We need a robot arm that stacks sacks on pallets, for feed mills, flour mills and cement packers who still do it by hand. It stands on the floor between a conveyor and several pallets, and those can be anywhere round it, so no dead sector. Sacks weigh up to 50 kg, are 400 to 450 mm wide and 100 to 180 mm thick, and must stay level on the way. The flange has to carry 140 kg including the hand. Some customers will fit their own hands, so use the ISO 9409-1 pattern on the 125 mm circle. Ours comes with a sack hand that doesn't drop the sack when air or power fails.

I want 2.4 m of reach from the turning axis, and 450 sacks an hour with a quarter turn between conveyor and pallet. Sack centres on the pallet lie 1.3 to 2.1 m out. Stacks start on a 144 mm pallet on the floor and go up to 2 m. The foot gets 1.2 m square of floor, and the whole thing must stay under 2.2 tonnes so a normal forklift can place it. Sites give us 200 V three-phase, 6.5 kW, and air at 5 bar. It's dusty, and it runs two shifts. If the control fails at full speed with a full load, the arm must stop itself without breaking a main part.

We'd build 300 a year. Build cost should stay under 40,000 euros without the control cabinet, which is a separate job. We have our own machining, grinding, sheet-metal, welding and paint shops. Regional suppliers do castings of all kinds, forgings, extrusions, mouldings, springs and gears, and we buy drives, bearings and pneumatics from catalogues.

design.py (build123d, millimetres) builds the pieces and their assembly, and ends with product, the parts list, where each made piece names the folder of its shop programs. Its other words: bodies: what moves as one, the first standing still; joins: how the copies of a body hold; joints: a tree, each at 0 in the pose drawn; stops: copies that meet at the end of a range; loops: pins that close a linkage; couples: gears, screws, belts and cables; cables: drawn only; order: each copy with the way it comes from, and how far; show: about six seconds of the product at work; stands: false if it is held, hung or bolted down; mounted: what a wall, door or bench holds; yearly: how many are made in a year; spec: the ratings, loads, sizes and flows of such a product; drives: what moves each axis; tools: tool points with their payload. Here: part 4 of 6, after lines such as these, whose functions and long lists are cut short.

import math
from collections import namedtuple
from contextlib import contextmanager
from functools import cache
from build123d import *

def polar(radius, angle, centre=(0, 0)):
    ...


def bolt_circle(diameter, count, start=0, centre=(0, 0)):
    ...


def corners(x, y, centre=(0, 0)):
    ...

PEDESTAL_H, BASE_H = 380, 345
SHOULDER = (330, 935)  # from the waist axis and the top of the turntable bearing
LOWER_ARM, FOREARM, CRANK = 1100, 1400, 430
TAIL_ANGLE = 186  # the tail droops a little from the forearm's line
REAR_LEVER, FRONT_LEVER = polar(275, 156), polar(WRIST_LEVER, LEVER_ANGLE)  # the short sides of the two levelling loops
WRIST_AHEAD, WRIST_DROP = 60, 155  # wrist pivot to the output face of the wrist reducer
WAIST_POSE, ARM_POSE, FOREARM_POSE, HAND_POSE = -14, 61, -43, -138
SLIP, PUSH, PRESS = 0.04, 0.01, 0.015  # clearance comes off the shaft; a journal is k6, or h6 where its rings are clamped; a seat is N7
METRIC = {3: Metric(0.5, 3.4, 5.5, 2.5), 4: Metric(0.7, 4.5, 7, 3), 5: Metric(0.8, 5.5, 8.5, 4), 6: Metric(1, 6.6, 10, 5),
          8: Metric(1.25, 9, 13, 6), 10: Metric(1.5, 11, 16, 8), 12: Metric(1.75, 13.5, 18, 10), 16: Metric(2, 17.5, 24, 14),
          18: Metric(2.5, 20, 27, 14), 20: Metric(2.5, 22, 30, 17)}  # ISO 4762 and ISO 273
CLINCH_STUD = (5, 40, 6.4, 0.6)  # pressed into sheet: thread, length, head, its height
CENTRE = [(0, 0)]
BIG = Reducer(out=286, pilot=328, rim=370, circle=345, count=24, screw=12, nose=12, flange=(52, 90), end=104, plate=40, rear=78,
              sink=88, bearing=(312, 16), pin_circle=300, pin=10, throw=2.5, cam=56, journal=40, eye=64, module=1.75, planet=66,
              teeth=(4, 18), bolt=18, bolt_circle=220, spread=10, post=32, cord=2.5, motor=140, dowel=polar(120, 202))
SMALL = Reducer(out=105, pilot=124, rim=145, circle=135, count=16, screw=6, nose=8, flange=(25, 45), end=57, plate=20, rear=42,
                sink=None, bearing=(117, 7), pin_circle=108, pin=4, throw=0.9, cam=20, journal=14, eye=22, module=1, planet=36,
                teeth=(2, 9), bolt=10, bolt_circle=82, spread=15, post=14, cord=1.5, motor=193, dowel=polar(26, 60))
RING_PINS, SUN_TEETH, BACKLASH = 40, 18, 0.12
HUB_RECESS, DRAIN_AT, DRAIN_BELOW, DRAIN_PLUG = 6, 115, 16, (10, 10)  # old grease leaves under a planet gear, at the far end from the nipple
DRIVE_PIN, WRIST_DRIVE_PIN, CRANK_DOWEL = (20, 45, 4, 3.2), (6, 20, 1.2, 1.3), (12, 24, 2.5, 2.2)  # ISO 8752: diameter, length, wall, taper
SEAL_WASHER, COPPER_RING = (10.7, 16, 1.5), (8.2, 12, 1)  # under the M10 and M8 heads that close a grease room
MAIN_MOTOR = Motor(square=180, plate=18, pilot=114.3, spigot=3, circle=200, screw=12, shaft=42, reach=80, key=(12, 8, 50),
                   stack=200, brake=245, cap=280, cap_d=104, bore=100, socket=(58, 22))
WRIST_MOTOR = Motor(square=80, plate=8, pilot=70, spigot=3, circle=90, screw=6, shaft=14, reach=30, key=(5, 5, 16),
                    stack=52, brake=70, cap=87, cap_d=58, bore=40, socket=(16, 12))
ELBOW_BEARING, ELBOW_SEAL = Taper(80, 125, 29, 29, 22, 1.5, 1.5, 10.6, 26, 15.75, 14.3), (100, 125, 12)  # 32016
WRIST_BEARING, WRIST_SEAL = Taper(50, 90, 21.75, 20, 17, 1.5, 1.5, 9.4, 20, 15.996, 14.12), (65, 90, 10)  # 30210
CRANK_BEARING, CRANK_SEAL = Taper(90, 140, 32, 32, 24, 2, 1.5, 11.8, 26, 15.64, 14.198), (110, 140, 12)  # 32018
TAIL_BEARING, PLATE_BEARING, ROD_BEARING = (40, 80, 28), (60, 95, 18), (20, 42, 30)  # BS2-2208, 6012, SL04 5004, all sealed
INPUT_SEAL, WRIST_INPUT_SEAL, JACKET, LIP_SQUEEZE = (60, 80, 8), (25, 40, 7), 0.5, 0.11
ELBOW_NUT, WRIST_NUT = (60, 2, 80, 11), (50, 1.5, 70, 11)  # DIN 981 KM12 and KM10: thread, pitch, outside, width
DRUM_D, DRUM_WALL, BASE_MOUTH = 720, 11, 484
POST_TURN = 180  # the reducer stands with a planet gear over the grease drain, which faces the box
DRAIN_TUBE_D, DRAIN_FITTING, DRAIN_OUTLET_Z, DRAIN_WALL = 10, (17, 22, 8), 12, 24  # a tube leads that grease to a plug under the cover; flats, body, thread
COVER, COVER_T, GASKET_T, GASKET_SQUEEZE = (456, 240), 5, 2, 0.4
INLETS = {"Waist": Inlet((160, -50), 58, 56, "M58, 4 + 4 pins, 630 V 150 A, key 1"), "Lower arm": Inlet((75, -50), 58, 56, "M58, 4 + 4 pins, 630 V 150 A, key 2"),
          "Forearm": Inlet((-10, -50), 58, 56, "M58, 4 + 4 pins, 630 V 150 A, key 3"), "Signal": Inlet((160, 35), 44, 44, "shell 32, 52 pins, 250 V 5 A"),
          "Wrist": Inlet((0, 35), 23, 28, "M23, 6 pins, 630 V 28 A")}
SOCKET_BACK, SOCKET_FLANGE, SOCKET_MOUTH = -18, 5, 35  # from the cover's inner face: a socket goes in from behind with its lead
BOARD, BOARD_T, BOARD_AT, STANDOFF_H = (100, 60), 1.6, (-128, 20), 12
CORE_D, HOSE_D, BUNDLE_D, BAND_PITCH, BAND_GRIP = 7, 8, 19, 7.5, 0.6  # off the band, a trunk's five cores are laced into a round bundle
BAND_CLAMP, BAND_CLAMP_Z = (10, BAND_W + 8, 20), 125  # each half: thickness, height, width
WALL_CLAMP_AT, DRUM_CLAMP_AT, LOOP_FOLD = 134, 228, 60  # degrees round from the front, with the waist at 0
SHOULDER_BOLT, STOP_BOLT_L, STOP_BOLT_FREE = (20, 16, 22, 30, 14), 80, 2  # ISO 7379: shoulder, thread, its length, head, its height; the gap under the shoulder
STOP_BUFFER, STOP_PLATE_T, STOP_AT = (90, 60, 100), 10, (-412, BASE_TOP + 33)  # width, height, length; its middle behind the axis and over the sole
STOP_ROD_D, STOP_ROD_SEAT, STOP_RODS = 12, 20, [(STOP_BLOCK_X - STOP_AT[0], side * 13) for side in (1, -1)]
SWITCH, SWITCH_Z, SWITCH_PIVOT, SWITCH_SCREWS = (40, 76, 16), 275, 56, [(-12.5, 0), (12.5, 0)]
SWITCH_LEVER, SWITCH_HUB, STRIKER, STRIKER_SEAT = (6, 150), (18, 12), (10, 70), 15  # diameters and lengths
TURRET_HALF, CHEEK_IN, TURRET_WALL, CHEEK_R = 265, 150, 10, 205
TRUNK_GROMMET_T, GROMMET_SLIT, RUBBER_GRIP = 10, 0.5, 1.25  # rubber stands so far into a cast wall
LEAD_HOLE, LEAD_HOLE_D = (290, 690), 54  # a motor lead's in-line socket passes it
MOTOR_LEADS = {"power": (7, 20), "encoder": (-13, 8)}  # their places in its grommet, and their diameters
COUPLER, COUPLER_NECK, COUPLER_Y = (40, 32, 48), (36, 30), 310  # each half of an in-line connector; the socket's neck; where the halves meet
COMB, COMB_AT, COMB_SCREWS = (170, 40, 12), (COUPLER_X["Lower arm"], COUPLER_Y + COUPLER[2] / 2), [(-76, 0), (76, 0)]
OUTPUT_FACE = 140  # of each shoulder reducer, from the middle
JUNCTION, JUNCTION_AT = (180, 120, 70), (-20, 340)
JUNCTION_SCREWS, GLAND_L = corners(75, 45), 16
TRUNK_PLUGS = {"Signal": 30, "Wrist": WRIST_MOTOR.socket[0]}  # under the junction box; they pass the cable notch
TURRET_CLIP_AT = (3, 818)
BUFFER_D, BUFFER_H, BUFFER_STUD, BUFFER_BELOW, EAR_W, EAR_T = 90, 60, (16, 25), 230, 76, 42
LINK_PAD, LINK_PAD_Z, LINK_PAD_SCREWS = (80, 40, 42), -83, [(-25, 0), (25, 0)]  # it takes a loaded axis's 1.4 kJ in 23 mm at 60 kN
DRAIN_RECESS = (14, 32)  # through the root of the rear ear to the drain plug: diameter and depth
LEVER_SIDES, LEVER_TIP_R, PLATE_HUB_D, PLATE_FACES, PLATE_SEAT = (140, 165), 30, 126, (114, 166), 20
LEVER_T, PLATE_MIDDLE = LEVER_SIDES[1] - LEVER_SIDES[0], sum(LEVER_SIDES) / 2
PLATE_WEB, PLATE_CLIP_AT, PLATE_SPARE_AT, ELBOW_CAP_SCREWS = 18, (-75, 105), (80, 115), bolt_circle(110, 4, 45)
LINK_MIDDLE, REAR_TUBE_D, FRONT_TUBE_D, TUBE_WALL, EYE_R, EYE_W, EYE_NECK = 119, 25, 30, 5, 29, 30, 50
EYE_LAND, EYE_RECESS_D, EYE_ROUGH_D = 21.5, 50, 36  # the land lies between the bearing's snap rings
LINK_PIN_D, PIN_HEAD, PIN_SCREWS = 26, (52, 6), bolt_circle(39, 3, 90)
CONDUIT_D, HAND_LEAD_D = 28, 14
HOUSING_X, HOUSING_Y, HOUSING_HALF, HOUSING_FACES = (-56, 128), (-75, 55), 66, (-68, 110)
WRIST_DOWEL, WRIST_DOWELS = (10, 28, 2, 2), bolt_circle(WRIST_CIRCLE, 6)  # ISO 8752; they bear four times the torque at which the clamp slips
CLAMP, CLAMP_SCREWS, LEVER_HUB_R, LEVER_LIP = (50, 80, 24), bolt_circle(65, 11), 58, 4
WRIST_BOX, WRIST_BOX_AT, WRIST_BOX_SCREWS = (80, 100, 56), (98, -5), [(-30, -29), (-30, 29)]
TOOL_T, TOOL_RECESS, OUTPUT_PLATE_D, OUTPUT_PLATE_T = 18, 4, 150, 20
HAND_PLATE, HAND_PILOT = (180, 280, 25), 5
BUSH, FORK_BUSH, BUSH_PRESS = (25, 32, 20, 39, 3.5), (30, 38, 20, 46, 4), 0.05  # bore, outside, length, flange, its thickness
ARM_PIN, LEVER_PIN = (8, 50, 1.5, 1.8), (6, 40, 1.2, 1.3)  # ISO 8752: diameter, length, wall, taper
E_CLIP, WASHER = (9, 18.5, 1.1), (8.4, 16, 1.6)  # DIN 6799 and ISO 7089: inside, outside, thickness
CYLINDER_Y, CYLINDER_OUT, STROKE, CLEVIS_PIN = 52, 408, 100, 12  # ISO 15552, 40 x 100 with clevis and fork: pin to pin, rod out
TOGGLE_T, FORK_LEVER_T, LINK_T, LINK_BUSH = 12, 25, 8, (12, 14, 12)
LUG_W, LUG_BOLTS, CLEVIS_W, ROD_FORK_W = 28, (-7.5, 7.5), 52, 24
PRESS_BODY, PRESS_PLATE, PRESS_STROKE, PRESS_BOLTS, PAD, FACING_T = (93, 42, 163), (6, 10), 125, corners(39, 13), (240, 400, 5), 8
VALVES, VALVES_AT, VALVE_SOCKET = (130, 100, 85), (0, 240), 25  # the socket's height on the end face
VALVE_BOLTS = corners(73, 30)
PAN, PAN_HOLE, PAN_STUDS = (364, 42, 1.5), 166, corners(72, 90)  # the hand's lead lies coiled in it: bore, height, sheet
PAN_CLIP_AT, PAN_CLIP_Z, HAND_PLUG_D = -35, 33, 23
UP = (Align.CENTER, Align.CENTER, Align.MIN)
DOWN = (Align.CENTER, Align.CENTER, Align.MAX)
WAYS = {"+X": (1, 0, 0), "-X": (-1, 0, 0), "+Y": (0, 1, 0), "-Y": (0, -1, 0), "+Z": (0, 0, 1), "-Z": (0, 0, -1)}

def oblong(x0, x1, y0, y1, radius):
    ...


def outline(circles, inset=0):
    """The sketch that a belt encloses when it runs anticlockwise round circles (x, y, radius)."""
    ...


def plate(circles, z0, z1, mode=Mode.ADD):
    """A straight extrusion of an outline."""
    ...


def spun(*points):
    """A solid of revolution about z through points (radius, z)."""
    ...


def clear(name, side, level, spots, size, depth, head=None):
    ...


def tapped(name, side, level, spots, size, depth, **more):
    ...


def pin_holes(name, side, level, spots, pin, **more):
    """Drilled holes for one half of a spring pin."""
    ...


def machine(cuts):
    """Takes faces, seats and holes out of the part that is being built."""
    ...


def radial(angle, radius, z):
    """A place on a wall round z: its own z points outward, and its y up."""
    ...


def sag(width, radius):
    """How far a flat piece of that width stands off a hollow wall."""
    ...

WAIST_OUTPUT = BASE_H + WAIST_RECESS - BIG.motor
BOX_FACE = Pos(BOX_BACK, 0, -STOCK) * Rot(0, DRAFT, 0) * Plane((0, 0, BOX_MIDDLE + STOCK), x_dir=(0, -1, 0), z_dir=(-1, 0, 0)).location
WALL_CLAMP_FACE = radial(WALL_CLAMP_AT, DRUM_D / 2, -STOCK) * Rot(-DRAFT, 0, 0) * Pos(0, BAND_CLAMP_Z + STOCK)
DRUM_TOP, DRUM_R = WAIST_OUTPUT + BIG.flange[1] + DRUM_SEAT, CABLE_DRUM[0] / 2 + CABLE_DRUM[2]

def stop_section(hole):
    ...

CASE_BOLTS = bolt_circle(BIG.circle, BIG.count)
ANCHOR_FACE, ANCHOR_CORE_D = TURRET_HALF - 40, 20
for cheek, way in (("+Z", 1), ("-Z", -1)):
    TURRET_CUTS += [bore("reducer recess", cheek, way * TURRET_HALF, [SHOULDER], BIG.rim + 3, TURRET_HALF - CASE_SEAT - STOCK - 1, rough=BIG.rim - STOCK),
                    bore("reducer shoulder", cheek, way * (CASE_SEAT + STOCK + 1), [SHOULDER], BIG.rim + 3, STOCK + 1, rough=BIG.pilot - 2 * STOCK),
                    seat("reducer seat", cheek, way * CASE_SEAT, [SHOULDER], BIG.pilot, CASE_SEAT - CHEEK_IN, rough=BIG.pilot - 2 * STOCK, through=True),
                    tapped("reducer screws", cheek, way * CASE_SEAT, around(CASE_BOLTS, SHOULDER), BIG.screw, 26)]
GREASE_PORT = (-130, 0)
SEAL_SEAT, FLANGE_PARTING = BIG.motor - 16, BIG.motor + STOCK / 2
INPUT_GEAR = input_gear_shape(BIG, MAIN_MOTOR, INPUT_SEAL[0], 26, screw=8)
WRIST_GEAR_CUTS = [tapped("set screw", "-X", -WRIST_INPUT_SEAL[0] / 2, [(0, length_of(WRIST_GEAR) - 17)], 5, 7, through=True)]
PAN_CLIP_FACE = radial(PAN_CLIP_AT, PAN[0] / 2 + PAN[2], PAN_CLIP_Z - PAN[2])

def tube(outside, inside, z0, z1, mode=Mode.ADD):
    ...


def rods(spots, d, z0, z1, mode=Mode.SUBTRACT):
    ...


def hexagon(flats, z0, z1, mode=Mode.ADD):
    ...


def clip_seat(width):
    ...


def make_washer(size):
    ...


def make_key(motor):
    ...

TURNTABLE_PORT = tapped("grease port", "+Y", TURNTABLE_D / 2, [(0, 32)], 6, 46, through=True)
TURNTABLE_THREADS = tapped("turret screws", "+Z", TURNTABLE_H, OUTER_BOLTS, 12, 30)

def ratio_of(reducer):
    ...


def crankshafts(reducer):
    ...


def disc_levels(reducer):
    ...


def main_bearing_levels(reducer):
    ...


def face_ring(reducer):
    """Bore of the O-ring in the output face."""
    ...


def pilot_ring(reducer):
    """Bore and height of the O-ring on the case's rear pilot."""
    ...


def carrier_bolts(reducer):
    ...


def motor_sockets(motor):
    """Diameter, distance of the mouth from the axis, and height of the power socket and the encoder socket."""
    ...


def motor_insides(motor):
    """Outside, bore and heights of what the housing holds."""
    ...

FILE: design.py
MOTOR_END_HOLE = tapped("end screw", "-Z", -MAIN_MOTOR.reach, CENTRE, 8, 22)


def make_motor_rotor(motor):
    _, bore_d, z0, z1 = motor_insides(motor)["stator"]
    with BuildPart() as rotor:
        rods(CENTRE, motor.shaft - SLIP / 2, -motor.reach, z0, Mode.ADD)
        chamfer(rotor.edges().group_by(Axis.Z)[0], 1)
        rods(CENTRE, bore_d - 1.2, z0, z1, Mode.ADD)
        rods(CENTRE, 0.6 * motor.shaft, z1, motor.brake - 4, Mode.ADD)
        rods(CENTRE, 0.25 * motor.shaft, z1, motor.cap - 7, Mode.ADD)
        add(make_key(motor), mode=Mode.SUBTRACT)
        machine([MOTOR_END_HOLE] if motor is MAIN_MOTOR else [])
    return rotor.part


def make_plug(d):
    """A keyed circular plug: coupling nut, shell and cable clamp. Its socket's mouth is at z = 0."""
    with BuildPart() as plug:
        add(spun((0, 0), (d / 2, 0), (d / 2, -d / 3), (0.6 * d, -d / 3), (0.6 * d, d / 6), (0.48 * d, d / 6), (0.48 * d, 0.7 * d), (0.34 * d, d), (0, d)))
    return plug.part


def make_coupler(socket):
    """A half of a latched in-line connector, which lies on y = 0 and meets the other at z = 0."""
    width, depth, length = COUPLER
    with BuildPart() as half:
        plate(oblong(-width / 2, width / 2, 0, depth, 4), *((0, length) if socket else (-length, 0)))
        chamfer(half.edges().group_by(Axis.Z)[-1 if socket else 0], 3)
        if socket:
            with BuildSketch(Plane.XY.offset(length / 2)):
                Rectangle(2 * width, 3 * depth)
                Rectangle(COUPLER_NECK[0], 2 * COUPLER_NECK[1], mode=Mode.SUBTRACT)
            extrude(amount=COMB[2] / 2 + 0.2, both=True, mode=Mode.SUBTRACT)
        plate(oblong(2 - width / 2, width / 2 - 2, 2, depth - 2, 2), 0, length / 3, Mode.SUBTRACT if socket else Mode.ADD)
    return half.part


def flange_holes(inlet):
    return tapped("screws", "+Z", 0, corners(inlet.pitch / 2, inlet.pitch / 2), 4, SOCKET_FLANGE, through=True)


def make_panel_socket(inlet):
    with BuildPart() as socket:
        with BuildSketch():
            RectangleRounded(inlet.pitch + 11, inlet.pitch + 11, 5)
        extrude(amount=-SOCKET_FLANGE)
        rods(CENTRE, inlet.d, SOCKET_BACK, SOCKET_MOUTH, Mode.ADD)
        machine([flange_holes(inlet)])
    return socket.part


def make_air_union():
    with BuildPart() as union:
        hexagon(24, 0, 6)
        rods(CENTRE, 20, -22, 20, Mode.ADD)
        rods(CENTRE, HOSE_D, -22, 20)
    return union.part


def make_drain_fitting():
    flats, body, thread_l = DRAIN_FITTING
    with BuildPart() as fitting:
        hexagon(flats, 0, 7)
        rods(CENTRE, flats - 1, 0, body, Mode.ADD)
        rods(CENTRE, DRAIN_PLUG[0], -thread_l, 0, Mode.ADD)
        rods(CENTRE, DRAIN_TUBE_D, 5, body)
        Hole(3)
    return fitting.part


def make_union_nut():
    with BuildPart() as nut:
        hexagon(24, 0, 6)
        Hole(10)
    return nut.part


def make_standoff():
    with BuildPart() as standoff:
        tube(4.2, 3, 0, STANDOFF_H)
    return standoff.part


def make_grommet(hole, wall, grip=0.5):
    r, behind = hole / 2, -wall - 3
    with BuildPart() as grommet:
        add(spun((r - 4, 3), (r + 3, 3), (r + 4, 0), (r + grip, 0), (r + grip, behind), (r - 1, behind - 4), (r - 4, behind - 4)))
    return grommet.part


def make_split_grommet():
    """It is laid round a motor's two leads after their plugs have passed the hole."""
    with BuildPart() as grommet:
        add(make_grommet(LEAD_HOLE_D, TURRET_WALL, RUBBER_GRIP))
        rods(CENTRE, LEAD_HOLE_D - 4, -TURRET_WALL, 3, Mode.ADD)
        for x, d in MOTOR_LEADS.values():
            rods([(x, 0)], d, -TURRET_WALL, 3)
            with Locations((x, LEAD_HOLE_D / 2)):
                Box(GROMMET_SLIT, LEAD_HOLE_D, 4 * TURRET_WALL, mode=Mode.SUBTRACT)
    return grommet.part


def gland(box, side, along, d):
    """The mouth of a gland in a narrow side of a terminal box, and its cable's diameter."""
    out = Vector(WAYS[side])
    return Plane(out * (box["XY".index(side[1])] / 2 + GLAND_L) + Vector(abs(out.Y) * along, abs(out.X) * along, box[2] / 2), z_dir=out).location, d


JUNCTION_THREADS = tapped("screws", "-Z", 0, JUNCTION_SCREWS, 5, 12)
JUNCTION_GLANDS = {name: gland(JUNCTION, *where) for name, *where in (
    ("Signal", "-Y", 25, TRUNK_PLUGS["Signal"] - 4), ("Wrist", "-Y", -15, TRUNK_PLUGS["Wrist"] - 4), ("Air", "-Y", -42, HOSE_D), ("waist encoder", "+X", 25, 8),
    ("conduit", "+Y", -55, CONDUIT_D), ("lower arm encoder", "+Y", 20, 8), ("forearm encoder", "+Y", 60, 8))}
WRIST_GLANDS = {name: gland(WRIST_BOX, *where) for name, *where in (("conduit", "+X", 8, CONDUIT_D), ("wrist power", "+Y", 12, 7), ("wrist encoder", "+Y", 29, 6), ("hand", "-Y", -6, HAND_PLUG_D - 4))}


def terminal_box(size, glands):
    with BuildPart() as box:
        with BuildSketch():
            RectangleRounded(*size[:2], 4)
        extrude(amount=size[2])
        chamfer(box.edges().group_by(Axis.Z)[-1], 1.5)
        for mouth, d in glands.values():
            with BuildSketch(Plane(mouth).offset(5 - GLAND_L)):
                RegularPolygon(d / 2 + 3, 6, major_radius=False)
            extrude(amount=-GLAND_L)
            with Locations(mouth):
                Cylinder(d / 2 + 2, GLAND_L, align=DOWN)
    return box.part


def make_junction_box():
    with BuildPart() as box:
        add(terminal_box(JUNCTION, JUNCTION_GLANDS))
        machine([JUNCTION_THREADS])
    return box.part


WRIST_BOX_HOLES = clear("screws", "+Z", WRIST_BOX[2], WRIST_BOX_SCREWS, 5, WRIST_BOX[2], head=WRIST_BOX[2] - 8)


def make_wrist_box():
    with BuildPart() as box:
        add(terminal_box(WRIST_BOX, WRIST_GLANDS))
        machine([WRIST_BOX_HOLES])
    return box.part


SWITCH_SHAFT = 8


def make_overtravel_switch():
    """Its lead leaves between its screws, and its shaft above them, both on the side on which it lies."""
    width, height, thick = SWITCH
    foot = SWITCH_PIVOT + 12 - height
    with BuildPart() as switch:
        plate(oblong(-width / 2, width / 2, foot, SWITCH_PIVOT - 14, 3), 0, thick)
        plate(oblong(-12, 12, SWITCH_PIVOT - 22, foot + height, 6), 0, thick + 6)
        rods(SWITCH_SCREWS, METRIC[5].clear, 0, thick)
        rods([(0, SWITCH_PIVOT)], SWITCH_SHAFT, 0, thick)
    return switch.part


def make_switch_lever():
    hub_d, hub_l = SWITCH_HUB
    with BuildPart() as lever:
        rods(CENTRE, SWITCH_SHAFT - SLIP, -hub_l, SWITCH[2] - 0.1, Mode.ADD)
        rods(CENTRE, hub_d, -hub_l, -0.1, Mode.ADD)
        with Locations(Plane((0, 0, -hub_l / 2), z_dir=(0, 1, 0))):
            Cylinder(SWITCH_LEVER[0] / 2, SWITCH_LEVER[1], align=UP)
    return lever.part


def make_buffer():
    r, (stud, length) = BUFFER_D / 2, BUFFER_STUD
    with BuildPart() as buffer:
        add(spun((0, -length), (stud / 2, -length), (stud / 2, 0), (r, 0), (r, BUFFER_H - 4), (r - 4, BUFFER_H), (0, BUFFER_H)))
    return buffer.part


def make_stop_buffer():
    """Its cells run along the rods; they are not drawn."""
    with BuildPart() as buffer:
        extrude(stop_section(STOP_ROD_D + 3), STOP_BUFFER[2] / 2, both=True)
    return buffer.part


LINK_PAD_HOLES = clear("screws", "+Z", LINK_PAD[2], LINK_PAD_SCREWS, 6, LINK_PAD[2], head=LINK_PAD[2] - 4)


def make_link_pad():
    """Its cells are not drawn."""
    with BuildPart() as pad:
        Box(*LINK_PAD, align=UP)
        machine([LINK_PAD_HOLES])
    return pad.part


CLAMP_WEDGE = (1.2, 2.6, 9)  # a ring's thickness at its edge and in its middle, and the length of each cone


def clamp_flank(d, way):
    edge, ridge, length = CLAMP_WEDGE
    return [(d / 2 + way * edge, 0), (d / 2 + way * ridge, length)]


def make_clamp_ring(d, way):
    """A slit ring of the keyless clamp, which two cones wedge against the shaft or into the hub."""
    flank = clamp_flank(d, way)
    with BuildPart() as ring:
        add(spun((d / 2, 0), *flank, *[(r, CLAMP[2] - z) for r, z in flank[::-1]], (d / 2, CLAMP[2])))
        with Locations((d / 2, 0)):
            Box(d / 2, 2, 3 * CLAMP[2], mode=Mode.SUBTRACT)
    return ring.part


def make_clamp_cone(hole):
    with BuildPart() as cone:
        add(spun(*clamp_flank(CLAMP[0], 1), *clamp_flank(CLAMP[1], -1)[::-1]))
        rods(CLAMP_SCREWS, hole, 0, CLAMP_WEDGE[2])
    return cone.part


SADDLE, STRAP, STRAP_PITCH = (24, 8, 40), (9, 1.4), 24  # a saddle's depth, its thickness between rod and conduit, and its length


def conduit_off(d):
    return (d + CONDUIT_D) / 2 + SADDLE[1]


def rod_and_conduit(d):
    return [(0, 0, d / 2), (0, conduit_off(d), CONDUIT_D / 2)]


def make_conduit_saddle(d):
    """A rubber block, hollowed for the rod on one side and the conduit on the other."""
    depth, _, length = SADDLE
    with BuildPart() as saddle:
        with BuildSketch():
            add(outline(rod_and_conduit(d)))
            with Locations((0, conduit_off(d) / 2)):
                Rectangle(2 * CONDUIT_D, depth, mode=Mode.INTERSECT)
        extrude(amount=length / 2, both=True)
        for x, y, radius in rod_and_conduit(d):
            rods([(x, y)], 2 * radius, -length, length)
    return saddle.part


def make_conduit_tie(d):
    """A nylon strap, drawn tight round rod, saddle and conduit."""
    with BuildPart() as tie:
        extrude(outline(rod_and_conduit(d), -STRAP[1]), STRAP[0] / 2, both=True)
        extrude(outline(rod_and_conduit(d), 0.02), STRAP[0] / 2, both=True, mode=Mode.SUBTRACT)
    return tie.part


P_CLIP_W, P_CLIP_T, P_CLIP_LINER, P_CLIP_END = 15, 1, 1.8, 7
P_CLIP_LEGS = 2 * P_CLIP_T + 0.2
Clip = namedtuple("Clip", "name height reach screw")  # of its cable's middle over the seat, and from there to the screw
CONDUIT_CLIP = Clip("P-clip", CONDUIT_D / 2 + P_CLIP_LINER + P_CLIP_T, 24, 6)
LEAD_CLIP = Clip("Lead clip", HAND_LEAD_D / 2 + P_CLIP_LINER + P_CLIP_T, 20, 5)


def make_p_clip_band(clip):
    r, bend, upper, end = clip.height - P_CLIP_T / 2, 2 * P_CLIP_T, P_CLIP_LEGS - P_CLIP_T / 2, clip.reach + P_CLIP_END
    fall = math.degrees(math.asin((clip.height - upper - bend) / (r + bend)))
    knee = polar(r + bend, fall)[0]
    with BuildPart() as band:
        with BuildLine(Plane.XZ) as path:
            Line((end, P_CLIP_T / 2), (0, P_CLIP_T / 2))
            CenterArc((0, clip.height), r, -90, -270 - fall)
            CenterArc((knee, upper + bend), bend, 180 - fall, 90 + fall)
            Line((knee, upper), (end, upper))
        with BuildSketch(Plane((end, 0, P_CLIP_T / 2), x_dir=(0, 1, 0), z_dir=(-1, 0, 0))):
            Rectangle(P_CLIP_W, P_CLIP_T)
        sweep(path=path.line)
        rods([(clip.reach, 0)], clip.screw + 0.4, 0, 5)
        fillet(band.edges().filter_by(Axis.Z).group_by(Axis.X)[-1], 0.4 * P_CLIP_W)
    return band.part


def make_p_clip_liner(clip):
    with BuildPart() as liner:
        with BuildSketch(Plane.YZ) as channel:
            with Locations((0, (P_CLIP_T + P_CLIP_LINER - 0.8) / 2)):
                Rectangle(P_CLIP_W + 2.4, P_CLIP_T + P_CLIP_LINER + 0.8)
            with Locations((0, P_CLIP_T / 2)):
                Rectangle(P_CLIP_W + 0.1, P_CLIP_T + 0.1, mode=Mode.SUBTRACT)
            with Locations((0, -0.5)):
                Rectangle(P_CLIP_W - 4, 1.2, mode=Mode.SUBTRACT)
        extrude(amount=0.4 * clip.height)
        revolve(channel.sketch, axis=Axis((0, 0, clip.height), (0, 1, 0)), revolution_arc=295)
        split(bisect_by=Plane.XY)
    return liner.part


def make_link_bush():
    return make_washer((LINK_BUSH[0] + 1.5 * SLIP, *LINK_BUSH[1:]))


def make_bush(size):
    inside, outside, length, flange, lip = size
    with BuildPart() as bush:
        tube(outside + BUSH_PRESS, inside, lip - length, 0)
        tube(flange, inside, 0, lip)
    return bush.part


CYLINDER_BODY, CYLINDER_W, CYLINDER_CAP, CYLINDER_PORTS = (25, 230), 54, 33, (42, 213)


def make_cylinder_body():
    """It lies along x from its clevis pin; each port has a flow control."""
    (back, front), half = CYLINDER_BODY, CYLINDER_W / 2
    with BuildPart() as body:
        for x0, x1, width in ((back - 9, back + CYLINDER_CAP, CYLINDER_W), (back, front, CYLINDER_W - 4), (front - CYLINDER_CAP, front, CYLINDER_W)):
            with BuildSketch(Plane.YZ.offset(x0)):
                RectangleRounded(width, width, 6)
            extrude(amount=x1 - x0)
        for z0, z1 in ((LUG_W / 2 + 0.2, CLEVIS_W / 2), (-CLEVIS_W / 2, -LUG_W / 2 - 0.2)):
            plate([(0, 0, 12), (back - 6, 0, 14)], z0, z1)
        rods(CENTRE, CLEVIS_PIN + 0.05, -half, half)
        rods([(x, 0) for x in CYLINDER_PORTS], 16, -half - 14, -half, Mode.ADD)
        with Locations(Plane.YZ):
            rods(CENTRE, 35, front, front + 21, Mode.ADD)
            rods(CENTRE, 40, back + CYLINDER_CAP, front - CYLINDER_CAP)
            rods(CENTRE, 16.1, front - CYLINDER_CAP, front + 21)
    return body.part


def make_cylinder_rod():
    piston = CYLINDER_BODY[1] - CYLINDER_CAP - 0.1
    with BuildPart() as rod:
        with Locations(Plane.YZ):
            rods(CENTRE, 39.9, CYLINDER_BODY[0] + CYLINDER_CAP + STROKE + 0.1, piston, Mode.ADD)
            rods(CENTRE, 16, piston, CYLINDER_OUT - 40, Mode.ADD)
        plate(oblong(CYLINDER_OUT - 48, CYLINDER_OUT + 14, -12, 12, 5), -ROD_FORK_W / 2, ROD_FORK_W / 2)
        with Locations((CYLINDER_OUT, 0)):
            Box(60, 30, TOGGLE_T + 0.4, mode=Mode.SUBTRACT)
            Hole(CLEVIS_PIN / 2 + 0.025)
    return rod.part


PRESS_RODS = [(-28, 0), (0, 0), (28, 0)]
PRESS_UNDER = -PRESS_BODY[2] - sum(PRESS_PLATE)
PRESS_TOP_THREADS = tapped("screws", "+Z", 0, PRESS_BOLTS, 6, 15)
PRESS_PAD_THREADS = tapped("screws", "-Z", PRESS_UNDER, PRESS_BOLTS, 6, PRESS_PLATE[1], through=True)


def make_press_body():
    with BuildPart() as body:
        Box(*PRESS_BODY, align=DOWN)
        fillet(body.edges().filter_by(Axis.Z), 3)
        rods(PRESS_RODS, 12.1, -PRESS_BODY[2], -8)
        rods(CENTRE, 25, -20.2 - PRESS_STROKE, -8)
        machine([PRESS_TOP_THREADS])
    return body.part


def make_press_slide():
    with BuildPart() as slide:
        with Locations((0, 0, PRESS_UNDER)):
            Box(*PRESS_BODY[:2], PRESS_PLATE[1], align=UP)
        rods(PRESS_RODS, 12, PRESS_UNDER, -10, Mode.ADD)
        rods(CENTRE, 24.9, -20.1, -8.1, Mode.ADD)
        machine([PRESS_PAD_THREADS])
    return slide.part


VALVE_MOUTH = Plane((VALVES[0] / 2 + GLAND_L, 0, VALVE_SOCKET), z_dir=(1, 0, 0)).location


def make_valves():
    """A manifold with two 5/2 valves and a pressure switch."""
    width, depth, height = VALVES
    with BuildPart() as valves:
        Box(width + 30, depth - 20, 6, align=UP)
        Box(width, depth, height / 2, align=UP)
        with GridLocations(width / 3, 0, 3, 1):
            Box(width / 3 - 6, depth - 8, height, align=UP)
        chamfer(valves.edges().group_by(Axis.Z)[-1], 3)
        rods(VALVE_BOLTS, METRIC[5].clear, 0, 6)
        with Locations(VALVE_MOUTH):
            Cylinder(HAND_PLUG_D / 2, GLAND_L, align=DOWN)
    return valves.part


def make_grease_nipple():
    with BuildPart() as nipple:
        with BuildSketch():
            RegularPolygon(3.5, 6, major_radius=False, rotation=30)
        extrude(amount=3)
        add(spun((0, -5.5), (2.4, -5.5), (3, -4.9), (3, 3), (2.45, 4.4), (2.45, 5.8), (3.25, 6.8), (3.25, 7.9), (1.6, 10.5), (1, 10.5), (1, 10), (0, 10)))
        with Locations((0, 0, 9.6)):
            Sphere(0.9)  # the ball that closes it
        rods(CENTRE, 2.5, -5.5, 3)
    return nipple.part


# ======== Parts list

CREAM, GREY, BLUE = "#efece0 paint", "#6f7b90 paint", "#3f7fd0 paint"
IRON, CAST_ALU, STEEL, SHAFT_STEEL, ALU = "ductile iron", "aluminium A356", "mild steel S235", "alloy steel 42CrMo4", "aluminium 6061-T6"
PIECES = {}


def made(material, finish, *names, **more):
    for name in names:
        PIECES[name] = {"folder": name.lower().replace(" ", "_"), "material": material, "finish": finish, **more}


def bought(name, sold_as, material=None, finish=None, grams=None, **more):
    PIECES[name] = {"bought": sold_as, **{k: v for k, v in dict(material=material, finish=finish, grams=grams).items() if v}, **more}


def thread(male, d, pitch, start, end):
    return {"male": male, "d": d, "pitch": pitch, "from": list(start), "to": list(end)}


def threads_of(*cuts):
    return [thread(False, c.d, METRIC[c.d].pitch, p, Vector(p) - Vector(WAYS[c.side]) * c.depth) for c in cuts for p in c.points]


def socket_thread(mouth, d):
    return [thread(True, d, 1, mouth.position, (mouth * Pos(0, 0, -d / 3)).position)]


made(STEEL, GREY, "Floor plate", "Pedestal wall", "Top plate")
made(IRON, CREAM, "Base", "Turret", "Lower arm", "Crank", "Forearm", "Motor flange", "Waist flange")
made(CAST_ALU, CREAM, "Push rod", "Elbow plate", "Wrist housing")
made(STEEL, CREAM, "Base cover", "Buffer block", "Counterweight", "Rod eye", "Rear tube", "Front tube", "Motor hood", "Back cover")
made("structural steel S355", CREAM, "Stop dog", "Dog pin", "Stop block", "Weight arm")
made("wear steel 450 HB", CREAM, "Stop plate")
made(SHAFT_STEEL, "ground steel", "Crank pin")
made(SHAFT_STEEL, CREAM, "Tail pin", "Tail sleeve", "Link pin", "Anchor pin", "Elbow shaft", "Wrist shaft", "Wrist lever")
made("steel C45", "ground steel", "Crank ring", "Elbow ring", "Elbow collar", "Wrist ring", "Crank spacer", "Elbow spacer", "Wrist spacer")
made("steel C45", "blackened steel", "Plate spacer", "Output plate", "Tool flange")
made("case-hardening steel 16MnCr5", "ground steel", "Input gear", "Wrist gear")
made(ALU, CREAM, "Elbow cap", "Wrist cap")
made(ALU, BLUE, "Clamp cover", "Bearer", "Hanger", "Swing arm", "Cylinder lug", "Toggle post")
made(ALU, "anodised aluminium", "Hand plate", "Band clamp", "Socket comb")
made("aluminium 6063-T6", "anodised aluminium", "Rail")
made("aluminium 5052-H32", "anodised aluminium", "Press pad")
made("aluminium 5052-H32", "#2c4a46 paint", "Sack guide")
made("aluminium 5052-H32", "#20242e paint", "Nameplate", "Cable pan")
made("aluminium 5052-H32", CREAM, "Battery lid")
made("structural steel S355", "zinc steel", "Fork shaft", "Fork lever", "Toggle shaft", "Toggle lever", "Toggle link")
made(STEEL, "zinc steel", "Bridge", "Cable drum")
made("stainless steel 304", "stainless steel", "Tine bar", "Tine", "Stop rod")
made(STEEL, BLUE, "Valve tray")
made("rubber NBR", "black rubber", "Cover gasket", "Lid gasket", "Trunk grommet", "Pad facing")
made("acetal (POM)", "white plastic", "Trough liner")
made("FR4", "green plastic", "Battery board")

BEARING_STEEL = ("bearing steel 100Cr6", "ground steel")
RUBBER = ("rubber NBR", "black rubber")
turntable = "double-row crossed roller bearing 500 x 672 x 65, sealed, static 900 kN"
bought("Turntable inner ring", turntable, *BEARING_STEEL, 28500)
bought("Turntable outer ring", turntable, BEARING_STEEL[0], CREAM, 35500, threads=threads_of(TURNTABLE_THREADS, TURNTABLE_PORT))

for family, sold_as, grams in (("Main", "cycloidal reducer size 450, ratio 147.7, rated 4410 N m, peak 11025 N m", (15600, 26500, 1500, 5600, 2600, 250)),
                               ("Waist", "cycloidal reducer size 450, component set with a tapped case and no main bearings, ratio 147.7, rated 4410 N m, peak 11025 N m",
                                (15600, 26500, None, 5600, 2600, 250)),
                               ("Wrist", "cycloidal reducer size 20, ratio 81, rated 167 N m, peak 412 N m", (1400, 1750, 110, 400, 150, 20))):
    for part, mass in zip(("case", "carrier", "bearing", "disc A", "crankshaft"), grams):
        if mass:
            bought(f"{family} reducer {part}", sold_as, *BEARING_STEEL, mass)
    bought(f"{family} reducer disc B", sold_as, *BEARING_STEEL, grams[3])
    bought(f"{family} reducer seal", sold_as, *RUBBER, grams[5])
for family, reducer in (("Main", BIG), ("Wrist", SMALL)):
    bought(f"{family} face O-ring", f"ORING {face_ring(reducer):g}x{reducer.cord:g}")
    bought(f"{family} pilot O-ring", f"ORING {pilot_ring(reducer)[0]:g}x{reducer.cord:g}")
PIECES["Waist reducer case"]["threads"] = threads_of(tapped("screws", "+Z", BIG.flange[1], CASE_BOLTS, BIG.screw, BIG.flange[1] - BIG.flange[0]))
PIECES["Wrist reducer carrier"]["threads"] = threads_of(carrier_bolts(SMALL))

for family, motor, sold_as, grams in (
        ("Main", MAIN_MOTOR, "AC servo motor 200 V 5.5 kW, 35 N m, peak 88 N m, 3000 rpm, 24 V brake, absolute encoder", (8200, 7800, 450, 11200, 200, 3700, 450)),
        ("Wrist", WRIST_MOTOR, "AC servo motor 200 V 400 W, 1.27 N m, peak 3.8 N m, 5000 rpm, 24 V brake, absolute encoder", (700, 380, 20, 520, 10, 280, 60))):
    for part, mass, finish in zip(("housing", "rotor", *motor_insides(motor)), grams, ("#141416 paint", "steel", "ground steel", "copper", "ground steel", "blackened steel", "green plastic")):
        bought(f"{family} motor {part}", sold_as, "aluminium" if part in ("housing", "encoder") else "steel", finish, mass)
    PIECES[f"{family} motor housing"]["threads"] = [thread(True, d, 1, (0, -reach, z), (0, d / 3 - reach, z)) for d, reach, z in motor_sockets(motor)]
    bought(f"{family} motor key", "parallel key DIN 6885 A {} x {} x {}".format(*motor.key), "steel C45", "steel", math.prod(motor.key) / 130)
PIECES["Main motor rotor"]["threads"] = threads_of(MOTOR_END_HOLE)

PLUGS = {"Main power plug": (MAIN_MOTOR.socket[0], "M58, 4 + 4 pins, 630 V 150 A"), "Main encoder plug": (MAIN_MOTOR.socket[1], "10 pins, 60 V 3 A"),
         "Wrist power plug": (WRIST_MOTOR.socket[0], "6 pins, 250 V 10 A"), "Wrist encoder plug": (WRIST_MOTOR.socket[1], "8 pins, 30 V 2 A"),
         "Signal plug": (TRUNK_PLUGS["Signal"], "52 pins, 250 V 5 A"), "Hand plug": (HAND_PLUG_D, "M23, 10 pins and one air way, 60 V 3 A"),
         **{name + " supply plug": (inlet.d, inlet.rating) for name, inlet in INLETS.items()}}
for name, (d, rating) in PLUGS.items():
    bought(name, f"keyed circular plug, {rating}", "aluminium", "#2a2c2e paint", d ** 3 / 350, threads=[thread(False, d, 1, (0, 0, -d / 3), (0, 0, 0))])
for name, inlet in INLETS.items():
    bought(name + " panel socket", f"keyed circular panel socket for rear mounting, {inlet.rating}", "aluminium", "#4a4f46 paint", round(inlet.d ** 2 / 12),
           threads=socket_thread(Pos(0, 0, SOCKET_MOUTH), inlet.d) + threads_of(flange_holes(inlet)))
for name in ("Trunk plug", "Lead socket"):
    bought(name, "latched in-line power connector 40 x 32, 4 + 2 pins, 630 V 120 A, with coding keys", "PBT", "black plastic", 110)
bought("Air union", "push-in bulkhead union 8 mm, M20 x 1", "brass", "chrome", 60, threads=[thread(True, 20, 1, (0, 0, -22), (0, 0, 0))])
bought("Union nut", "panel nut M20 x 1", "brass", "chrome", 9, threads=[thread(False, 20, 1, (0, 0, 0), (0, 0, 6))])

for family, size, number in (("Elbow", ELBOW_BEARING, 32016), ("Wrist", WRIST_BEARING, 30210), ("Crank", CRANK_BEARING, 32018)):
    mass = (size[1] ** 2 - size[0] ** 2) * size[2] / 220
    for part, share in (("cup", 0.33), ("cone", 0.67)):
        bought(f"{family} bearing {part}", "taper roller bearing {}, {} x {} x {}".format(number, *size[:3]), *BEARING_STEEL, round(share * mass))
for family, size, kind in (("Tail", TAIL_BEARING, "spherical roller bearing BS2-2208-2RS"), ("Plate", PLATE_BEARING, "ball bearing 6012-2RS"),
                           ("Rod", ROD_BEARING, "full-complement cylindrical roller bearing SL045004-PP")):
    mass = (size[1] ** 2 - size[0] ** 2) * size[2] / 235
    for part in ("outer", "inner"):
        bought(f"{family} bearing {part} ring", "sealed {}, {} x {} x {}".format(kind, *size), *BEARING_STEEL, round(mass / 2))
for name, size, compound in (("Elbow seal", ELBOW_SEAL, "nbr"), ("Wrist seal", WRIST_SEAL, "nbr"), ("Crank seal", CRANK_SEAL, "nbr"),
                             ("Main input seal", INPUT_SEAL, "fkm"), ("Wrist input seal", WRIST_INPUT_SEAL, "fkm")):
    bought(name, "rotary shaft seal {} x {} x {}, type A, {}".format(*size, compound), "rubber " + compound.upper(), RUBBER[1], round((size[1] ** 2 - size[0] ** 2) * size[2] / 580))
bought("Tail circlip", "bore circlip DIN 472 80 x 2.5, groove 83.5 x 2.65", "spring steel", "blackened spring steel", 24.4)
bought("Eye circlip", "shaft snap ring WRE 42 x 1.5, groove 40.2 x 1.8", "spring steel", "blackened spring steel", 5.1)
bought("Pin circlip", "shaft circlip DIN 471 20 x 1.2, groove 19 x 1.3", "spring steel", "blackened spring steel", 1.3)
bought("Toggle circlip", "shaft circlip DIN 471 25 x 1.2, groove 23.9 x 1.3", "spring steel", "blackened spring steel", 1.9)
for name, size, number in (("Elbow nut", ELBOW_NUT, 12), ("Wrist nut", WRIST_NUT, 10)):
    bought(name, f"self-locking bearing lock nut KM{number}, M{size[0]} x {size[1]}", "steel", "steel", 3 * size[0], threads=[thread(False, *size[:2], (0, 0, 0), (0, 0, size[3]))])
bought("Stop bolt", "shoulder screw 20 x 80, M16, ISO 7379, 12.9", "steel", "blackened steel", 297, threads=[thread(True, 16, 2, (0, 0, 0), (0, 0, -SHOULDER_BOLT[2]))])
bought("Washer", "ISO7089 M8")
bought("Crank shim", "shim ring 90 x 110 x 1, steel, DIN 988", "steel", "steel", 24.6)
bought("Seal washer", "steel sealing washer with a bonded nitrile lip, for M10, 16 x 1.5", "zinc steel", "zinc steel", 1)
bought("Copper ring", "flat sealing ring DIN 7603 8 x 12 x 1, copper, for M8", "copper, annealed", "copper", 0.54)
bought("Wrist drain plug", "taper screw plug M6 x 1, steel, hexagon socket 3", "steel", "zinc steel", 1, threads=[thread(True, 6, 1, (0, 0, 0), (0, 0, -7))])
bought("Drain plug", "taper screw plug M10, steel, hexagon socket 5", "steel", "zinc steel", 5, threads=[thread(True, 10, 1.5, (0, 0, 0), (0, 0, -DRAIN_PLUG[1]))])
bought("Drain fitting", "push-in fitting for grease, 10 mm tube, straight, taper thread M10", "brass", "chrome", 24, threads=[thread(True, 10, 1.5, (0, 0, 0), (0, 0, -DRAIN_FITTING[2]))])
bought("Diamond pin", "relieved dowel pin 16 x 40, hardened and ground, shank r6, head 15.96", "steel", "ground steel", 48)
bought("Clinch stud", "self-clinching stud M5 x 40 for thin sheet", "steel", "zinc steel", 5, threads=[thread(True, 5, 0.8, (0, 0, -3), (0, 0, -CLINCH_STUD[1]))])
bought("Earth lug", "tinned copper cable lug 14 mm2, hole for M8", "copper", "zinc steel", 9)
for name, size, shear in (("Arm pin", ARM_PIN, 42.76), ("Lever pin", LEVER_PIN, 26.04), ("Drive pin", DRIVE_PIN, 280.6), ("Wrist drive pin", WRIST_DRIVE_PIN, 26.04),
                          ("Crank dowel", CRANK_DOWEL, 104.1), ("Wrist dowel", WRIST_DOWEL, 70.16)):
    bought(name, f"slotted spring pin ISO 8752 {size[0]} x {size[1]}, heavy duty, {shear} kN", "spring steel", "oiled spring steel", round((size[0] - size[2]) * size[1] * size[2] / 43.5, 1))
bought("Clevis pin", f"cylinder pivot pin {CLEVIS_PIN} with two grooves, for a fork {CLEVIS_W} wide", "steel", "zinc steel", 52)
bought("Toggle pin", f"hardened hinge pin {CLEVIS_PIN} m6 with two grooves, 42 between them", "steel", "ground steel", 43)
bought("E-clip", f"DIN6799 {E_CLIP[0]}")
bought("Nut M5", "ISO7040 M5")
bought("Sealing cap", "rubber-covered sealing cap 72 x 9", *RUBBER, 45)
bought("Core plug", "rubber blanking plug for a 50 hole", "rubber EPDM", "#efece0 plastic", 14)
bought("Access plug", "rubber blanking plug for a 30 hole", "rubber EPDM", "#efece0 plastic", 7)
bought("Grommet", "slit rubber grommet for a 54 hole, for leads of 20 and 8", *RUBBER, 35)
bought("Lead grommet", "rubber grommet 6 x 14", *RUBBER, 3)
URETHANE = ("polyurethane rubber 95 Shore A", "#2b2b2b plastic")
HONEYCOMB = ("aluminium", "aluminium")  # sold started, so that it crushes with an even force; it is changed after a blow
bought("Buffer", "polyurethane buffer 90 x 60, 95 Shore A, one stud M16, 1.7 kJ in 27 mm at 140 kN", *URETHANE, 620, threads=[thread(True, 16, 2, (0, 0, 0), (0, 0, -BUFFER_STUD[1]))])
bought("Stop buffer", "aluminium honeycomb crush block 90 x 60 x 100, two holes, 70 kN over 70 mm", *HONEYCOMB, 190)
bought("Link pad", "aluminium honeycomb crush pad 80 x 40 x 42 on a base plate, two holes for M6, 60 kN over 25 mm", *HONEYCOMB, 90)
bought("Grease nipple", "grease nipple M6, DIN 71412 A, straight", "zinc steel", "zinc steel", 3.1, threads=[thread(True, 6, 1, (0, 0, -5.5), (0, 0, 0))])
bought("Junction box", "terminal box 180 x 120 x 70, IP65, with glands, two sockets and keyed plug-in terminals for 250 V 16 A", "aluminium", "grey paint", 1400,
       threads=threads_of(JUNCTION_THREADS) + [t for name, d in TRUNK_PLUGS.items() for t in socket_thread(JUNCTION_GLANDS[name][0], d)])
bought("Wrist box", "terminal box 100 x 80 x 56, IP65, with glands, an M23 socket and keyed plug-in terminals for 250 V 16 A", "aluminium", CREAM, 480,
       threads=socket_thread(WRIST_GLANDS["hand"][0], HAND_PLUG_D))
limit_switch = "limit switch 24 V 3 A, IP67, rod lever sprung to the middle, two positive-opening NC contacts, trips at 15 and swings to 75 degrees either way"
bought("Overtravel switch", limit_switch, "zinc", "#2a2c2e paint", 220)
bought("Switch lever", limit_switch, "stainless steel", "stainless steel", 60)
for part, grams in (("inner ring", 65), ("outer ring", 95), ("front cone", 115), ("rear cone", 125)):
    bought("Clamp " + part, "keyless locking assembly 50 x 80, 11 screws M8, 1900 N m", "steel", "steel", grams)
PIECES["Clamp rear cone"]["threads"] = threads_of(tapped("screws", "-Z", 0, CLAMP_SCREWS, 8, CLAMP_WEDGE[2]))
for which, d in (("Rear", REAR_TUBE_D), ("Front", FRONT_TUBE_D)):
    bought(which + " saddle", f"hose spacer saddle, EPDM, for {d} and {CONDUIT_D}, {SADDLE[2]} long", "rubber", "black rubber", 10)
    bought(which + " tie", f"nylon strap {STRAP[0]} x {STRAP[1]} x 250, for a rod of {d} and the conduit", "PA6", "black plastic", 2.6, flexible=True)
for clip, d in ((CONDUIT_CLIP, CONDUIT_D), (LEAD_CLIP, HAND_LEAD_D)):
    sold_as = f"cushioned conduit clip {d} x {P_CLIP_W} with long legs, hole for M{clip.screw} at {clip.reach}"
    bought(clip.name + " band", sold_as, "zinc steel", "zinc steel", round(clip.height))
    bought(clip.name + " liner", sold_as, "rubber", "black rubber", d / 7, flexible=True)
for name, size in (("Bush", BUSH), ("Fork bush", FORK_BUSH)):
    bought(name, "flanged sintered bush {} x {} x {}, flange {} x {}".format(*size), "sintered bronze", "bronze", round(size[1] ** 2 / 20))
bought("Link bush", "wrapped plain bush {} x {} x {}, PTFE-lined".format(*LINK_BUSH), "steel", "bronze", 3.6)
fork_cylinder = "ISO air cylinder 40 x 100 with clevis, fork, reed switches and flow controls with pilot-operated check valves, 628 N at 5 bar"
bought("Cylinder body", fork_cylinder, "aluminium", "anodised aluminium", 950)
bought("Cylinder rod", fork_cylinder, "steel", "chrome", 520)
press_cylinder = "guided air cylinder 25 x 125 with reed switches, 245 N at 5 bar"
bought("Press body", press_cylinder, "aluminium", "anodised aluminium", 1450, threads=threads_of(PRESS_TOP_THREADS))
bought("Press slide", press_cylinder, "steel", "chrome", 780, threads=threads_of(PRESS_PAD_THREADS))
bought("Valves", "pneumatic solenoid valve manifold, two 5/2 double-solenoid valves 24 V DC, pressure switch and M23 socket", "aluminium", "#e4e8ee paint", 1500)
bought("Standoff", f"STANDOFF M3x{STANDOFF_H}")
bought("Set screw", "ISO4026 M5x5")


# ======== Assembly, in the order of the work
# Screws are tightened by torque; those under M10, the gears' end screws and the stop bolts also get threadlocker
# Shafts slide through their cones by hand, and each stack is clamped tight on its spacer.
# Reducers and taper bearings are filled with grease; the wrist cap and the drain plugs are set in sealant

PLACES, BODIES, JOINS, JOINTS, COUPLES, BENCHES = {}, {"ground": []}, [], [], [], [[]]
FLIP = Rot(0, 180, 0)
TO_RIGHT, TO_LEFT, ABOVE, BELOW = (0, -1, 0), (0, 1, 0), (0, 0, 1), (0, 0, -1)


def point(frame, *spot):
    return list((frame * Pos(*spot)).position)


def way(frame, along=ABOVE):
    return [round(v, 6) for v in (frame * Pos(*along)).position - frame.position]


def place(name, body, at, *join):
    """Adds a copy to a body, joined to another copy if one is named with the kind of join, and gives its name."""
    PLACES.setdefault(name, []).append(at)
    copy = f"{name}-{len(PLACES[name])}"
    BODIES.setdefault(body, []).append(copy)
    if join:
        JOINS.append([copy, *join])
    return copy


def put(copies, side, travel):
    BENCHES[-1].append({"put": list(copies), "from": list(side), "travel": travel})

def fit(name, body, at, *join, side=None, travel=150):
    """Places one copy, which comes along its own z unless another side is given."""
    copy = place(name, body, at, *join)
    put([copy], side or way(at), travel)
    return copy


def mouths(frame, holes, lift=0):
    """A place over each hole of a cut, with z out of the hole."""
    return [frame * Plane(p, z_dir=WAYS[holes.side]).location * Pos(0, 0, lift) for p in holes.points]


def named(cuts, name, side=None):
    return next(c for c in cuts if c.name == name and side in (None, c.side))


def fit_all(name, body, spots, *join, travel=150, onward=None):
    """Places copies side by side; where they are reached round a corner, onward gives the further moves of each."""
    copies = [place(name, body, at, *join) for at in spots]
    if onward:
        BENCHES[-1] += [{"put": [copy], "path": [way(at, (0, 0, travel)), *onward(at.position)]} for copy, at in zip(copies, spots)]
    else:
        put(copies, way(spots[0]), travel)
    return copies


def through_hatch(spot):
    return [[-spot.X / 2, -spot.Y / 2, 0], [0, 0, 1300]]


def screws(size, length, body, spots, depth=20):
    name = f"Screw M{size}x{length}"
    if size == 18:
        bought(name, f"socket cap screw M18 x {length}, ISO 4762, 12.9", "steel", "blackened steel", 60 + 2 * length, threads=[thread(True, size, 2.5, (0, 0, 0), (0, 0, -length))])
    else:
        bought(name, f"ISO4762 M{size}x{length}", finish="blackened steel")
    return fit_all(name, body, spots, travel=length + depth)


def fit_p_clip(body, at, clip=CONDUIT_CLIP):
    put([place(f"{clip.name} {part}", body, at * Pos(-clip.reach, 0)) for part in ("band", "liner")], way(at), 100)
    screws(clip.screw, 12, body, over(at, CENTRE, P_CLIP_LEGS))


def sealed_screws(length, body, spots):
    fit_all("Seal washer", body, spots, travel=30)
    screws(10, length, body, [at * Pos(0, 0, SEAL_WASHER[2]) for at in spots])


def fit_e_clips(pin, width, body, at):
    put([place("E-clip", body, at * Rot(0, 0, -90) * end * Pos(0, 0, clip_seat(width)), pin, "snap") for end in (Rot(0, 0, 0), Rot(180, 0, 0))], way(at, (0, 1, 0)), 40)


def spring_pins(name, size, body, frame, holes, driven_into):
    """Each stands half out of its hole."""
    fit_all(name, body, mouths(frame, holes, size[1] / 2), driven_into, "press", travel=2 * size[1])


def fit_drain_plug(body, frame, cuts):
    fit_all("Drain plug", body, mouths(frame, named(cuts, "drain port"), -2), travel=DRAIN_RECESS[1] + 2 * DRAIN_PLUG[1])


def dowels(d, length, body, spots, pressed_in):
    bought(f"Dowel {d}x{length}", f"ISO2338 {d}x{length}")
    return fit_all(f"Dowel {d}x{length}", body, spots, pressed_in, "press", travel=length + 20)


def over(frame, spots, z):
    return [frame * Pos(x, y, z) for x, y in spots]


def under(frame, spots, z):
    return [frame * Pos(x, y, z) * FLIP for x, y in spots]


@contextmanager
def bench(group, side=None, travel=300, path=None):
    """What is fitted inside is built aside, and then put on as one."""
    BENCHES.append([])
    yield
    steps = BENCHES.pop()
    BENCHES[-1] += [{"group": group, "steps": steps}, {"put": ["@" + group], **({"path": path} if path else {"from": list(side), "travel": travel})}]


def joint(name, on, moves, at, axis=TO_LEFT, kind="hinge", **more):
    JOINTS.append({"name": name, "type": kind, "on": on, "moves": moves, "at": point(at, 0, 0, 0), "axis": list(axis), **more})


AT_PEDESTAL = Rot(0, 0, -WAIST_POSE)
AT_BASE = AT_PEDESTAL * Pos(0, 0, PEDESTAL_H)
AT_COVER = AT_BASE * BOX_FACE * Pos(0, 0, GASKET_T - GASKET_SQUEEZE)
AT_TURRET = Pos(0, 0, PEDESTAL_H + BASE_H) * Rot(90, 0, 0)
AT_SHOULDER = AT_TURRET * Pos(*SHOULDER)
AT_ELBOW = AT_SHOULDER * Pos(*polar(LOWER_ARM, ARM_POSE))
AT_WRIST = AT_ELBOW * Pos(*polar(FOREARM, FOREARM_POSE))
AT_ARM, AT_CRANK = AT_SHOULDER * Rot(0, 0, ARM_POSE), AT_SHOULDER * Rot(0, 0, FOREARM_POSE + TAIL_ANGLE)
AT_FOREARM = AT_ELBOW * Rot(0, 0, FOREARM_POSE)
AT_PUSH_ROD = AT_SHOULDER * Pos(*polar(CRANK, FOREARM_POSE + TAIL_ANGLE)) * Rot(0, 0, ARM_POSE)
AT_REAR_ROD = AT_SHOULDER * Pos(*REAR_LEVER, LINK_MIDDLE) * Rot(0, 0, ARM_POSE)
AT_FRONT_ROD = AT_ELBOW * Pos(*FRONT_LEVER, LINK_MIDDLE) * Rot(0, 0, FOREARM_POSE)
AT_WAIST_DRIVE = Pos(0, 0, PEDESTAL_H + WAIST_OUTPUT)
AT_ARM_DRIVE, AT_CRANK_DRIVE = AT_SHOULDER * Pos(0, 0, OUTPUT_FACE), AT_SHOULDER * Pos(0, 0, -OUTPUT_FACE) * FLIP
AT_WRIST_DRIVE = AT_WRIST * Pos(WRIST_AHEAD, -WRIST_DROP) * Rot(-90, 0, 0)
AT_HAND = AT_WRIST_DRIVE * Pos(0, 0, -OUTPUT_PLATE_T - TOOL_T) * Rot(0, 0, HAND_POSE)
AT_JUNCTION, AT_WRIST_BOX = AT_TURRET * Pos(*JUNCTION_AT, TURRET_WALL - TURRET_HALF), AT_WRIST * Pos(*WRIST_BOX_AT, HOUSING_HALF)
AT_COMB = AT_TURRET * Pos(*COMB_AT, TURRET_HALF - TURRET_WALL) * Rot(-90, 0, 0)
AT_DRUM, AT_PAN = Pos(0, 0, PEDESTAL_H), AT_HAND * Pos(0, 0, HAND_PILOT + PAN[2])
AT_WALL_CLAMP = AT_BASE * WALL_CLAMP_FACE * Pos(0, 0, -DRUM_WALL - sag(BAND_CLAMP[2], DRUM_D / 2 - DRUM_WALL) - BAND_CLAMP[0])
AT_DRUM_CLAMP = AT_DRUM * radial(DRUM_CLAMP_AT, DRUM_R + BAND_CLAMP[0], BAND_CLAMP_Z) * FLIP
AT_PAN_CLIP = AT_PAN * PAN_CLIP_FACE * Pos(0, 0, -PAN[2] - sag(P_CLIP_W + 3, PAN[0] / 2)) * FLIP * Rot(0, 0, 90)
AT_TURRET_CLIP = AT_TURRET * Pos(*TURRET_CLIP_AT, CHEEK_IN) * Rot(0, 0, 45) * FLIP
AT_PLATE_CLIP = AT_ELBOW * Pos(*PLATE_CLIP_AT, PLATE_MIDDLE + PLATE_WEB / 2) * Rot(0, 0, -70)

Drive = namedtuple("Drive", "axis family reducer motor at turned case_body output_body sense case_turn motor_turn")
WAIST_DRIVE = Drive("waist", "Main", BIG, MAIN_MOTOR, AT_WAIST_DRIVE, POST_TURN - WAIST_POSE, "turret", "ground", BELOW, 0, 90)
ARM_DRIVE = Drive("lower arm", "Main", BIG, MAIN_MOTOR, AT_ARM_DRIVE, ARM_POSE, "turret", "lower arm", TO_LEFT, 0, 0)
CRANK_DRIVE = Drive("forearm", "Main", BIG, MAIN_MOTOR, AT_CRANK_DRIVE, 180 - FOREARM_POSE - TAIL_ANGLE, "turret", "crank", TO_LEFT, 0, 0)
WRIST_DRIVE = Drive("wrist", "Wrist", SMALL, WRIST_MOTOR, AT_WRIST_DRIVE, HAND_POSE, "wrist", "hand", ABOVE, 180 / SMALL.count, 0)
MOTORS = {}


def fit_reducer(drive, side):
    """A reducer with its two O-rings and the pin that clocks its link and shares the torque."""
    reducer, name, axis = drive.reducer, ("Waist" if drive is WAIST_DRIVE else drive.family) + " reducer", drive.axis
    carrier_at, wound = drive.at * Rot(0, 0, drive.turned), -RING_PINS * (drive.turned - drive.case_turn)
    with bench(axis + " reducer", side):
        case = place(name + " case", drive.case_body, drive.at * Rot(0, 0, drive.case_turn))
        carrier = place(name + " carrier", drive.output_body, carrier_at)
        unit = [case, carrier, place(name + " seal", drive.case_body, drive.at * Pos(0, 0, reducer.nose))]
        if drive is not WAIST_DRIVE:  # the turntable alone carries the turret, and the case may float along the discs
            unit += [place(name + " bearing", drive.case_body, drive.at * Pos(0, 0, z)) for z in main_bearing_levels(reducer)]
        shafts_at = [carrier_at * Pos(*spot) * Rot(0, 0, wound) for spot in crankshafts(reducer)]
        shafts = [place(name + " crankshaft", f"{axis} crankshaft {k}", at) for k, at in enumerate(shafts_at, 1)]
        for k, at in enumerate(shafts_at, 1):
            joint(f"{axis} crankshaft {k}", drive.output_body, f"{axis} crankshaft {k}", at * Pos(0, 0, reducer.plate), drive.sense)
        discs = []
        for letter, throw, levels in zip("AB", (reducer.throw, -reducer.throw), disc_levels(reducer)):
            disc = f"{axis} disc {letter}"
            discs.append(place(f"{name} disc {letter}", disc, carrier_at * Pos(*polar(throw, wound))))
            joint(disc, f"{axis} crankshaft 1", disc, shafts_at[0] * Pos(throw, 0, sum(levels) / 2), drive.sense)
            COUPLES.append({"follows": disc, "drive": axis, "ratio": RING_PINS, "between": [discs[-1], case if drive is WAIST_DRIVE else carrier], "unit": True})
        COUPLES.extend({"follows": f"{axis} crankshaft {k}", "drive": f"{axis} disc A", "ratio": -1, "between": [shaft, discs[0]], "unit": True} for k, shaft in enumerate(shafts, 1))
        put(unit + shafts + discs, way(drive.at), 200)
        pin_name, pin = ("Drive pin", DRIVE_PIN) if reducer is BIG else ("Wrist drive pin", WRIST_DRIVE_PIN)
        spring_pins(pin_name, pin, drive.output_body, carrier_at, pin_holes("drive pin", "-Z", 0, [reducer.dowel], pin), carrier)
        fit(drive.family + " face O-ring", drive.output_body, drive.at * Pos(0, 0, 0.4 * reducer.cord) * FLIP)
        fit(drive.family + " pilot O-ring", drive.case_body, drive.at * Pos(0, 0, pilot_ring(reducer)[1]))
    return shafts[0]


def motor_frame(drive):
    return drive.at * Pos(0, 0, drive.reducer.motor) * Rot(0, 0, drive.motor_turn)


def plug_frames(drive):
    return [motor_frame(drive) * Plane((0, -reach, z), z_dir=(0, -1, 0)).location for _, reach, z in motor_sockets(drive.motor)]


def fit_motor(drive, planet, travel):
    """The input gear is keyed on the motor's shaft and slides through the lip seal into the planets."""
    reducer, motor, name, rotor_body = drive.reducer, drive.motor, drive.family + " motor", drive.axis + " rotor"
    wound = drive.at * Rot(0, 0, ratio_of(reducer) * (drive.turned - drive.case_turn) + drive.case_turn)
    rotor_at, gear_at = wound * Pos(0, 0, reducer.motor), wound * Pos(0, 0, reducer.teeth[0])
    with bench(drive.axis + " motor", way(drive.at), travel):
        housing, *inside = [place(f"{name} {part}", drive.case_body, motor_frame(drive)) for part in ("housing", *motor_insides(motor))]
        rotor = place(name + " rotor", rotor_body, rotor_at)
        put([housing, rotor, *inside], way(drive.at), 300)
        fit(name + " key", rotor_body, rotor_at, side=way(rotor_at, (1, 0, 0)), travel=40)
        pinion = fit("Input gear" if motor is MAIN_MOTOR else "Wrist gear", rotor_body, gear_at, side=way(gear_at, BELOW))
        if motor is MAIN_MOTOR:
            fit_all("Copper ring", rotor_body, under(gear_at, CENTRE, INPUT_GEAR.inside[0][1]), travel=30)
            screws(8, 65, rotor_body, under(gear_at, CENTRE, INPUT_GEAR.inside[0][1] - COPPER_RING[2]))
        else:
            fit_all("Set screw", rotor_body, mouths(gear_at, WRIST_GEAR_CUTS[0], -0.5 - SLIP / 4), travel=20)  # set in thread sealant
    screws(motor.screw, 35 if motor is MAIN_MOTOR else 20, drive.case_body, over(motor_frame(drive), bolt_circle(motor.circle, 4, 45), motor.plate))
    for kind, at in zip(("power", "encoder"), plug_frames(drive)):
        fit_all(f"{drive.family} {kind} plug", drive.case_body, [at], travel=20, onward=drive is WAIST_DRIVE and (lambda spot: [[0, 0, 200], *through_hatch(spot)]))
    joint(rotor_body, drive.case_body, rotor_body, rotor_at * Pos(0, 0, motor.plate / 2), drive.sense)
    COUPLES.append({"follows": rotor_body, "drive": drive.axis, "ratio": ratio_of(reducer), "between": [pinion, planet], "planet": True})
    MOTORS[drive.axis] = [housing, rotor]


def close_flange(drive, flange):
    fit("Main input seal", "turret", drive.at * Pos(0, 0, SEAL_SEAT + INPUT_SEAL[2]) * FLIP, flange, "press", side=way(drive.at))
    fit("Grease nipple", "turret", drive.at * Pos(*GREASE_PORT, BIG.motor), travel=30)


def fit_taper(family, housing, body, shaft_body, shoulder):
    """A taper roller bearing, cup first, onto a shoulder whose z points out of the bore."""
    put([place(family + " bearing cup", body, shoulder, housing, "press"), place(family + " bearing cone", shaft_body, shoulder)], way(shoulder), 100)


def fit_sealed_taper(family, size, depth, housing, body, shaft_body, shoulder, ring="ring"):
    fit_taper(family, housing, body, shaft_body, shoulder)
    fit(family + " seal", body, shoulder * Pos(0, 0, depth - 1) * FLIP, housing, "press", side=way(shoulder))
    fit(f"{family} {ring}", shaft_body, shoulder * Pos(0, 0, size[2]))


def fit_cone_spacer(family, size, body, shoulder):
    """It drops in past the second shoulder, onto the first cone."""
    fit(family + " spacer", body, shoulder * Pos(0, 0, size.width - size.cone) * FLIP, side=way(shoulder))


def shoulders(frame, spot, faces, depth):
    return frame * Pos(*spot, faces[0] + depth) * FLIP, frame * Pos(*spot, faces[1] - depth)


def fit_sealed_bearing(family, housing, body, shaft_body, shoulder):
    inner = place(family + " bearing inner ring", shaft_body, shoulder)
    put([place(family + " bearing outer ring", body, shoulder, housing, "press"), inner], way(shoulder), 80)
    return inner


def fit_levelling_rod(body, which, frame, centres, ends, saddles, side):
    """A tube with two welded eyes (MIG fillets), their bearings, and the pins that hang it between two bodies."""
    eyes_at, rings = (frame, frame * Pos(centres, 0) * Rot(0, 0, 180)), []
    with bench(body, side, 400):
        rod = fit(which + " tube", body, frame)
        eyes = [fit("Rod eye", body, at, rod, "weld", side=way(at, (-1, 0, 0))) for at in eyes_at]
        for eye, at, (end_body, _) in zip(eyes, eyes_at, ends):
            rings.append(fit_sealed_bearing("Rod", eye, body, end_body, at * Pos(0, 0, -ROD_BEARING[2] / 2)))
            for end in (Rot(0, 0, 0), FLIP):
                fit("Eye circlip", body, at * end * Pos(0, 0, EYE_LAND / 2), rings[-1].replace("inner", "outer"), "snap", travel=30)
        for at in saddles:
            saddle = fit(which + " saddle", body, at, side=way(at, (0, 1, 0)), travel=40)
            ties = [place(which + " tie", body, at * Pos(0, 0, end * STRAP_PITCH / 2), rod, "tie") for end in (1, -1)]
            JOINS.extend([tie, saddle, "tie"] for tie in ties)
            BENCHES[-1].append({"put": ties, "in_place": "tied"})
    for at, ring, (end_body, pin_name) in zip(eyes_at, rings, ends):
        level, face_level = Pos(at.position) * Rot(90, 0, 0), (ANCHOR_FACE if pin_name == "Anchor pin" else LEVER_SIDES[1]) - LINK_MIDDLE
        pin = fit(pin_name, end_body, level * Pos(0, 0, face_level + PIN_HEAD[1]) * Rot(180, 0, 0), ring, "press", side=TO_RIGHT, travel=200)
        screws(5, 16, end_body, over(level, PIN_SCREWS, face_level + PIN_HEAD[1]))
        fit("Pin circlip", end_body, level * Pos(0, 0, -ROD_BEARING[2] / 2) * FLIP, pin, "snap", travel=20)
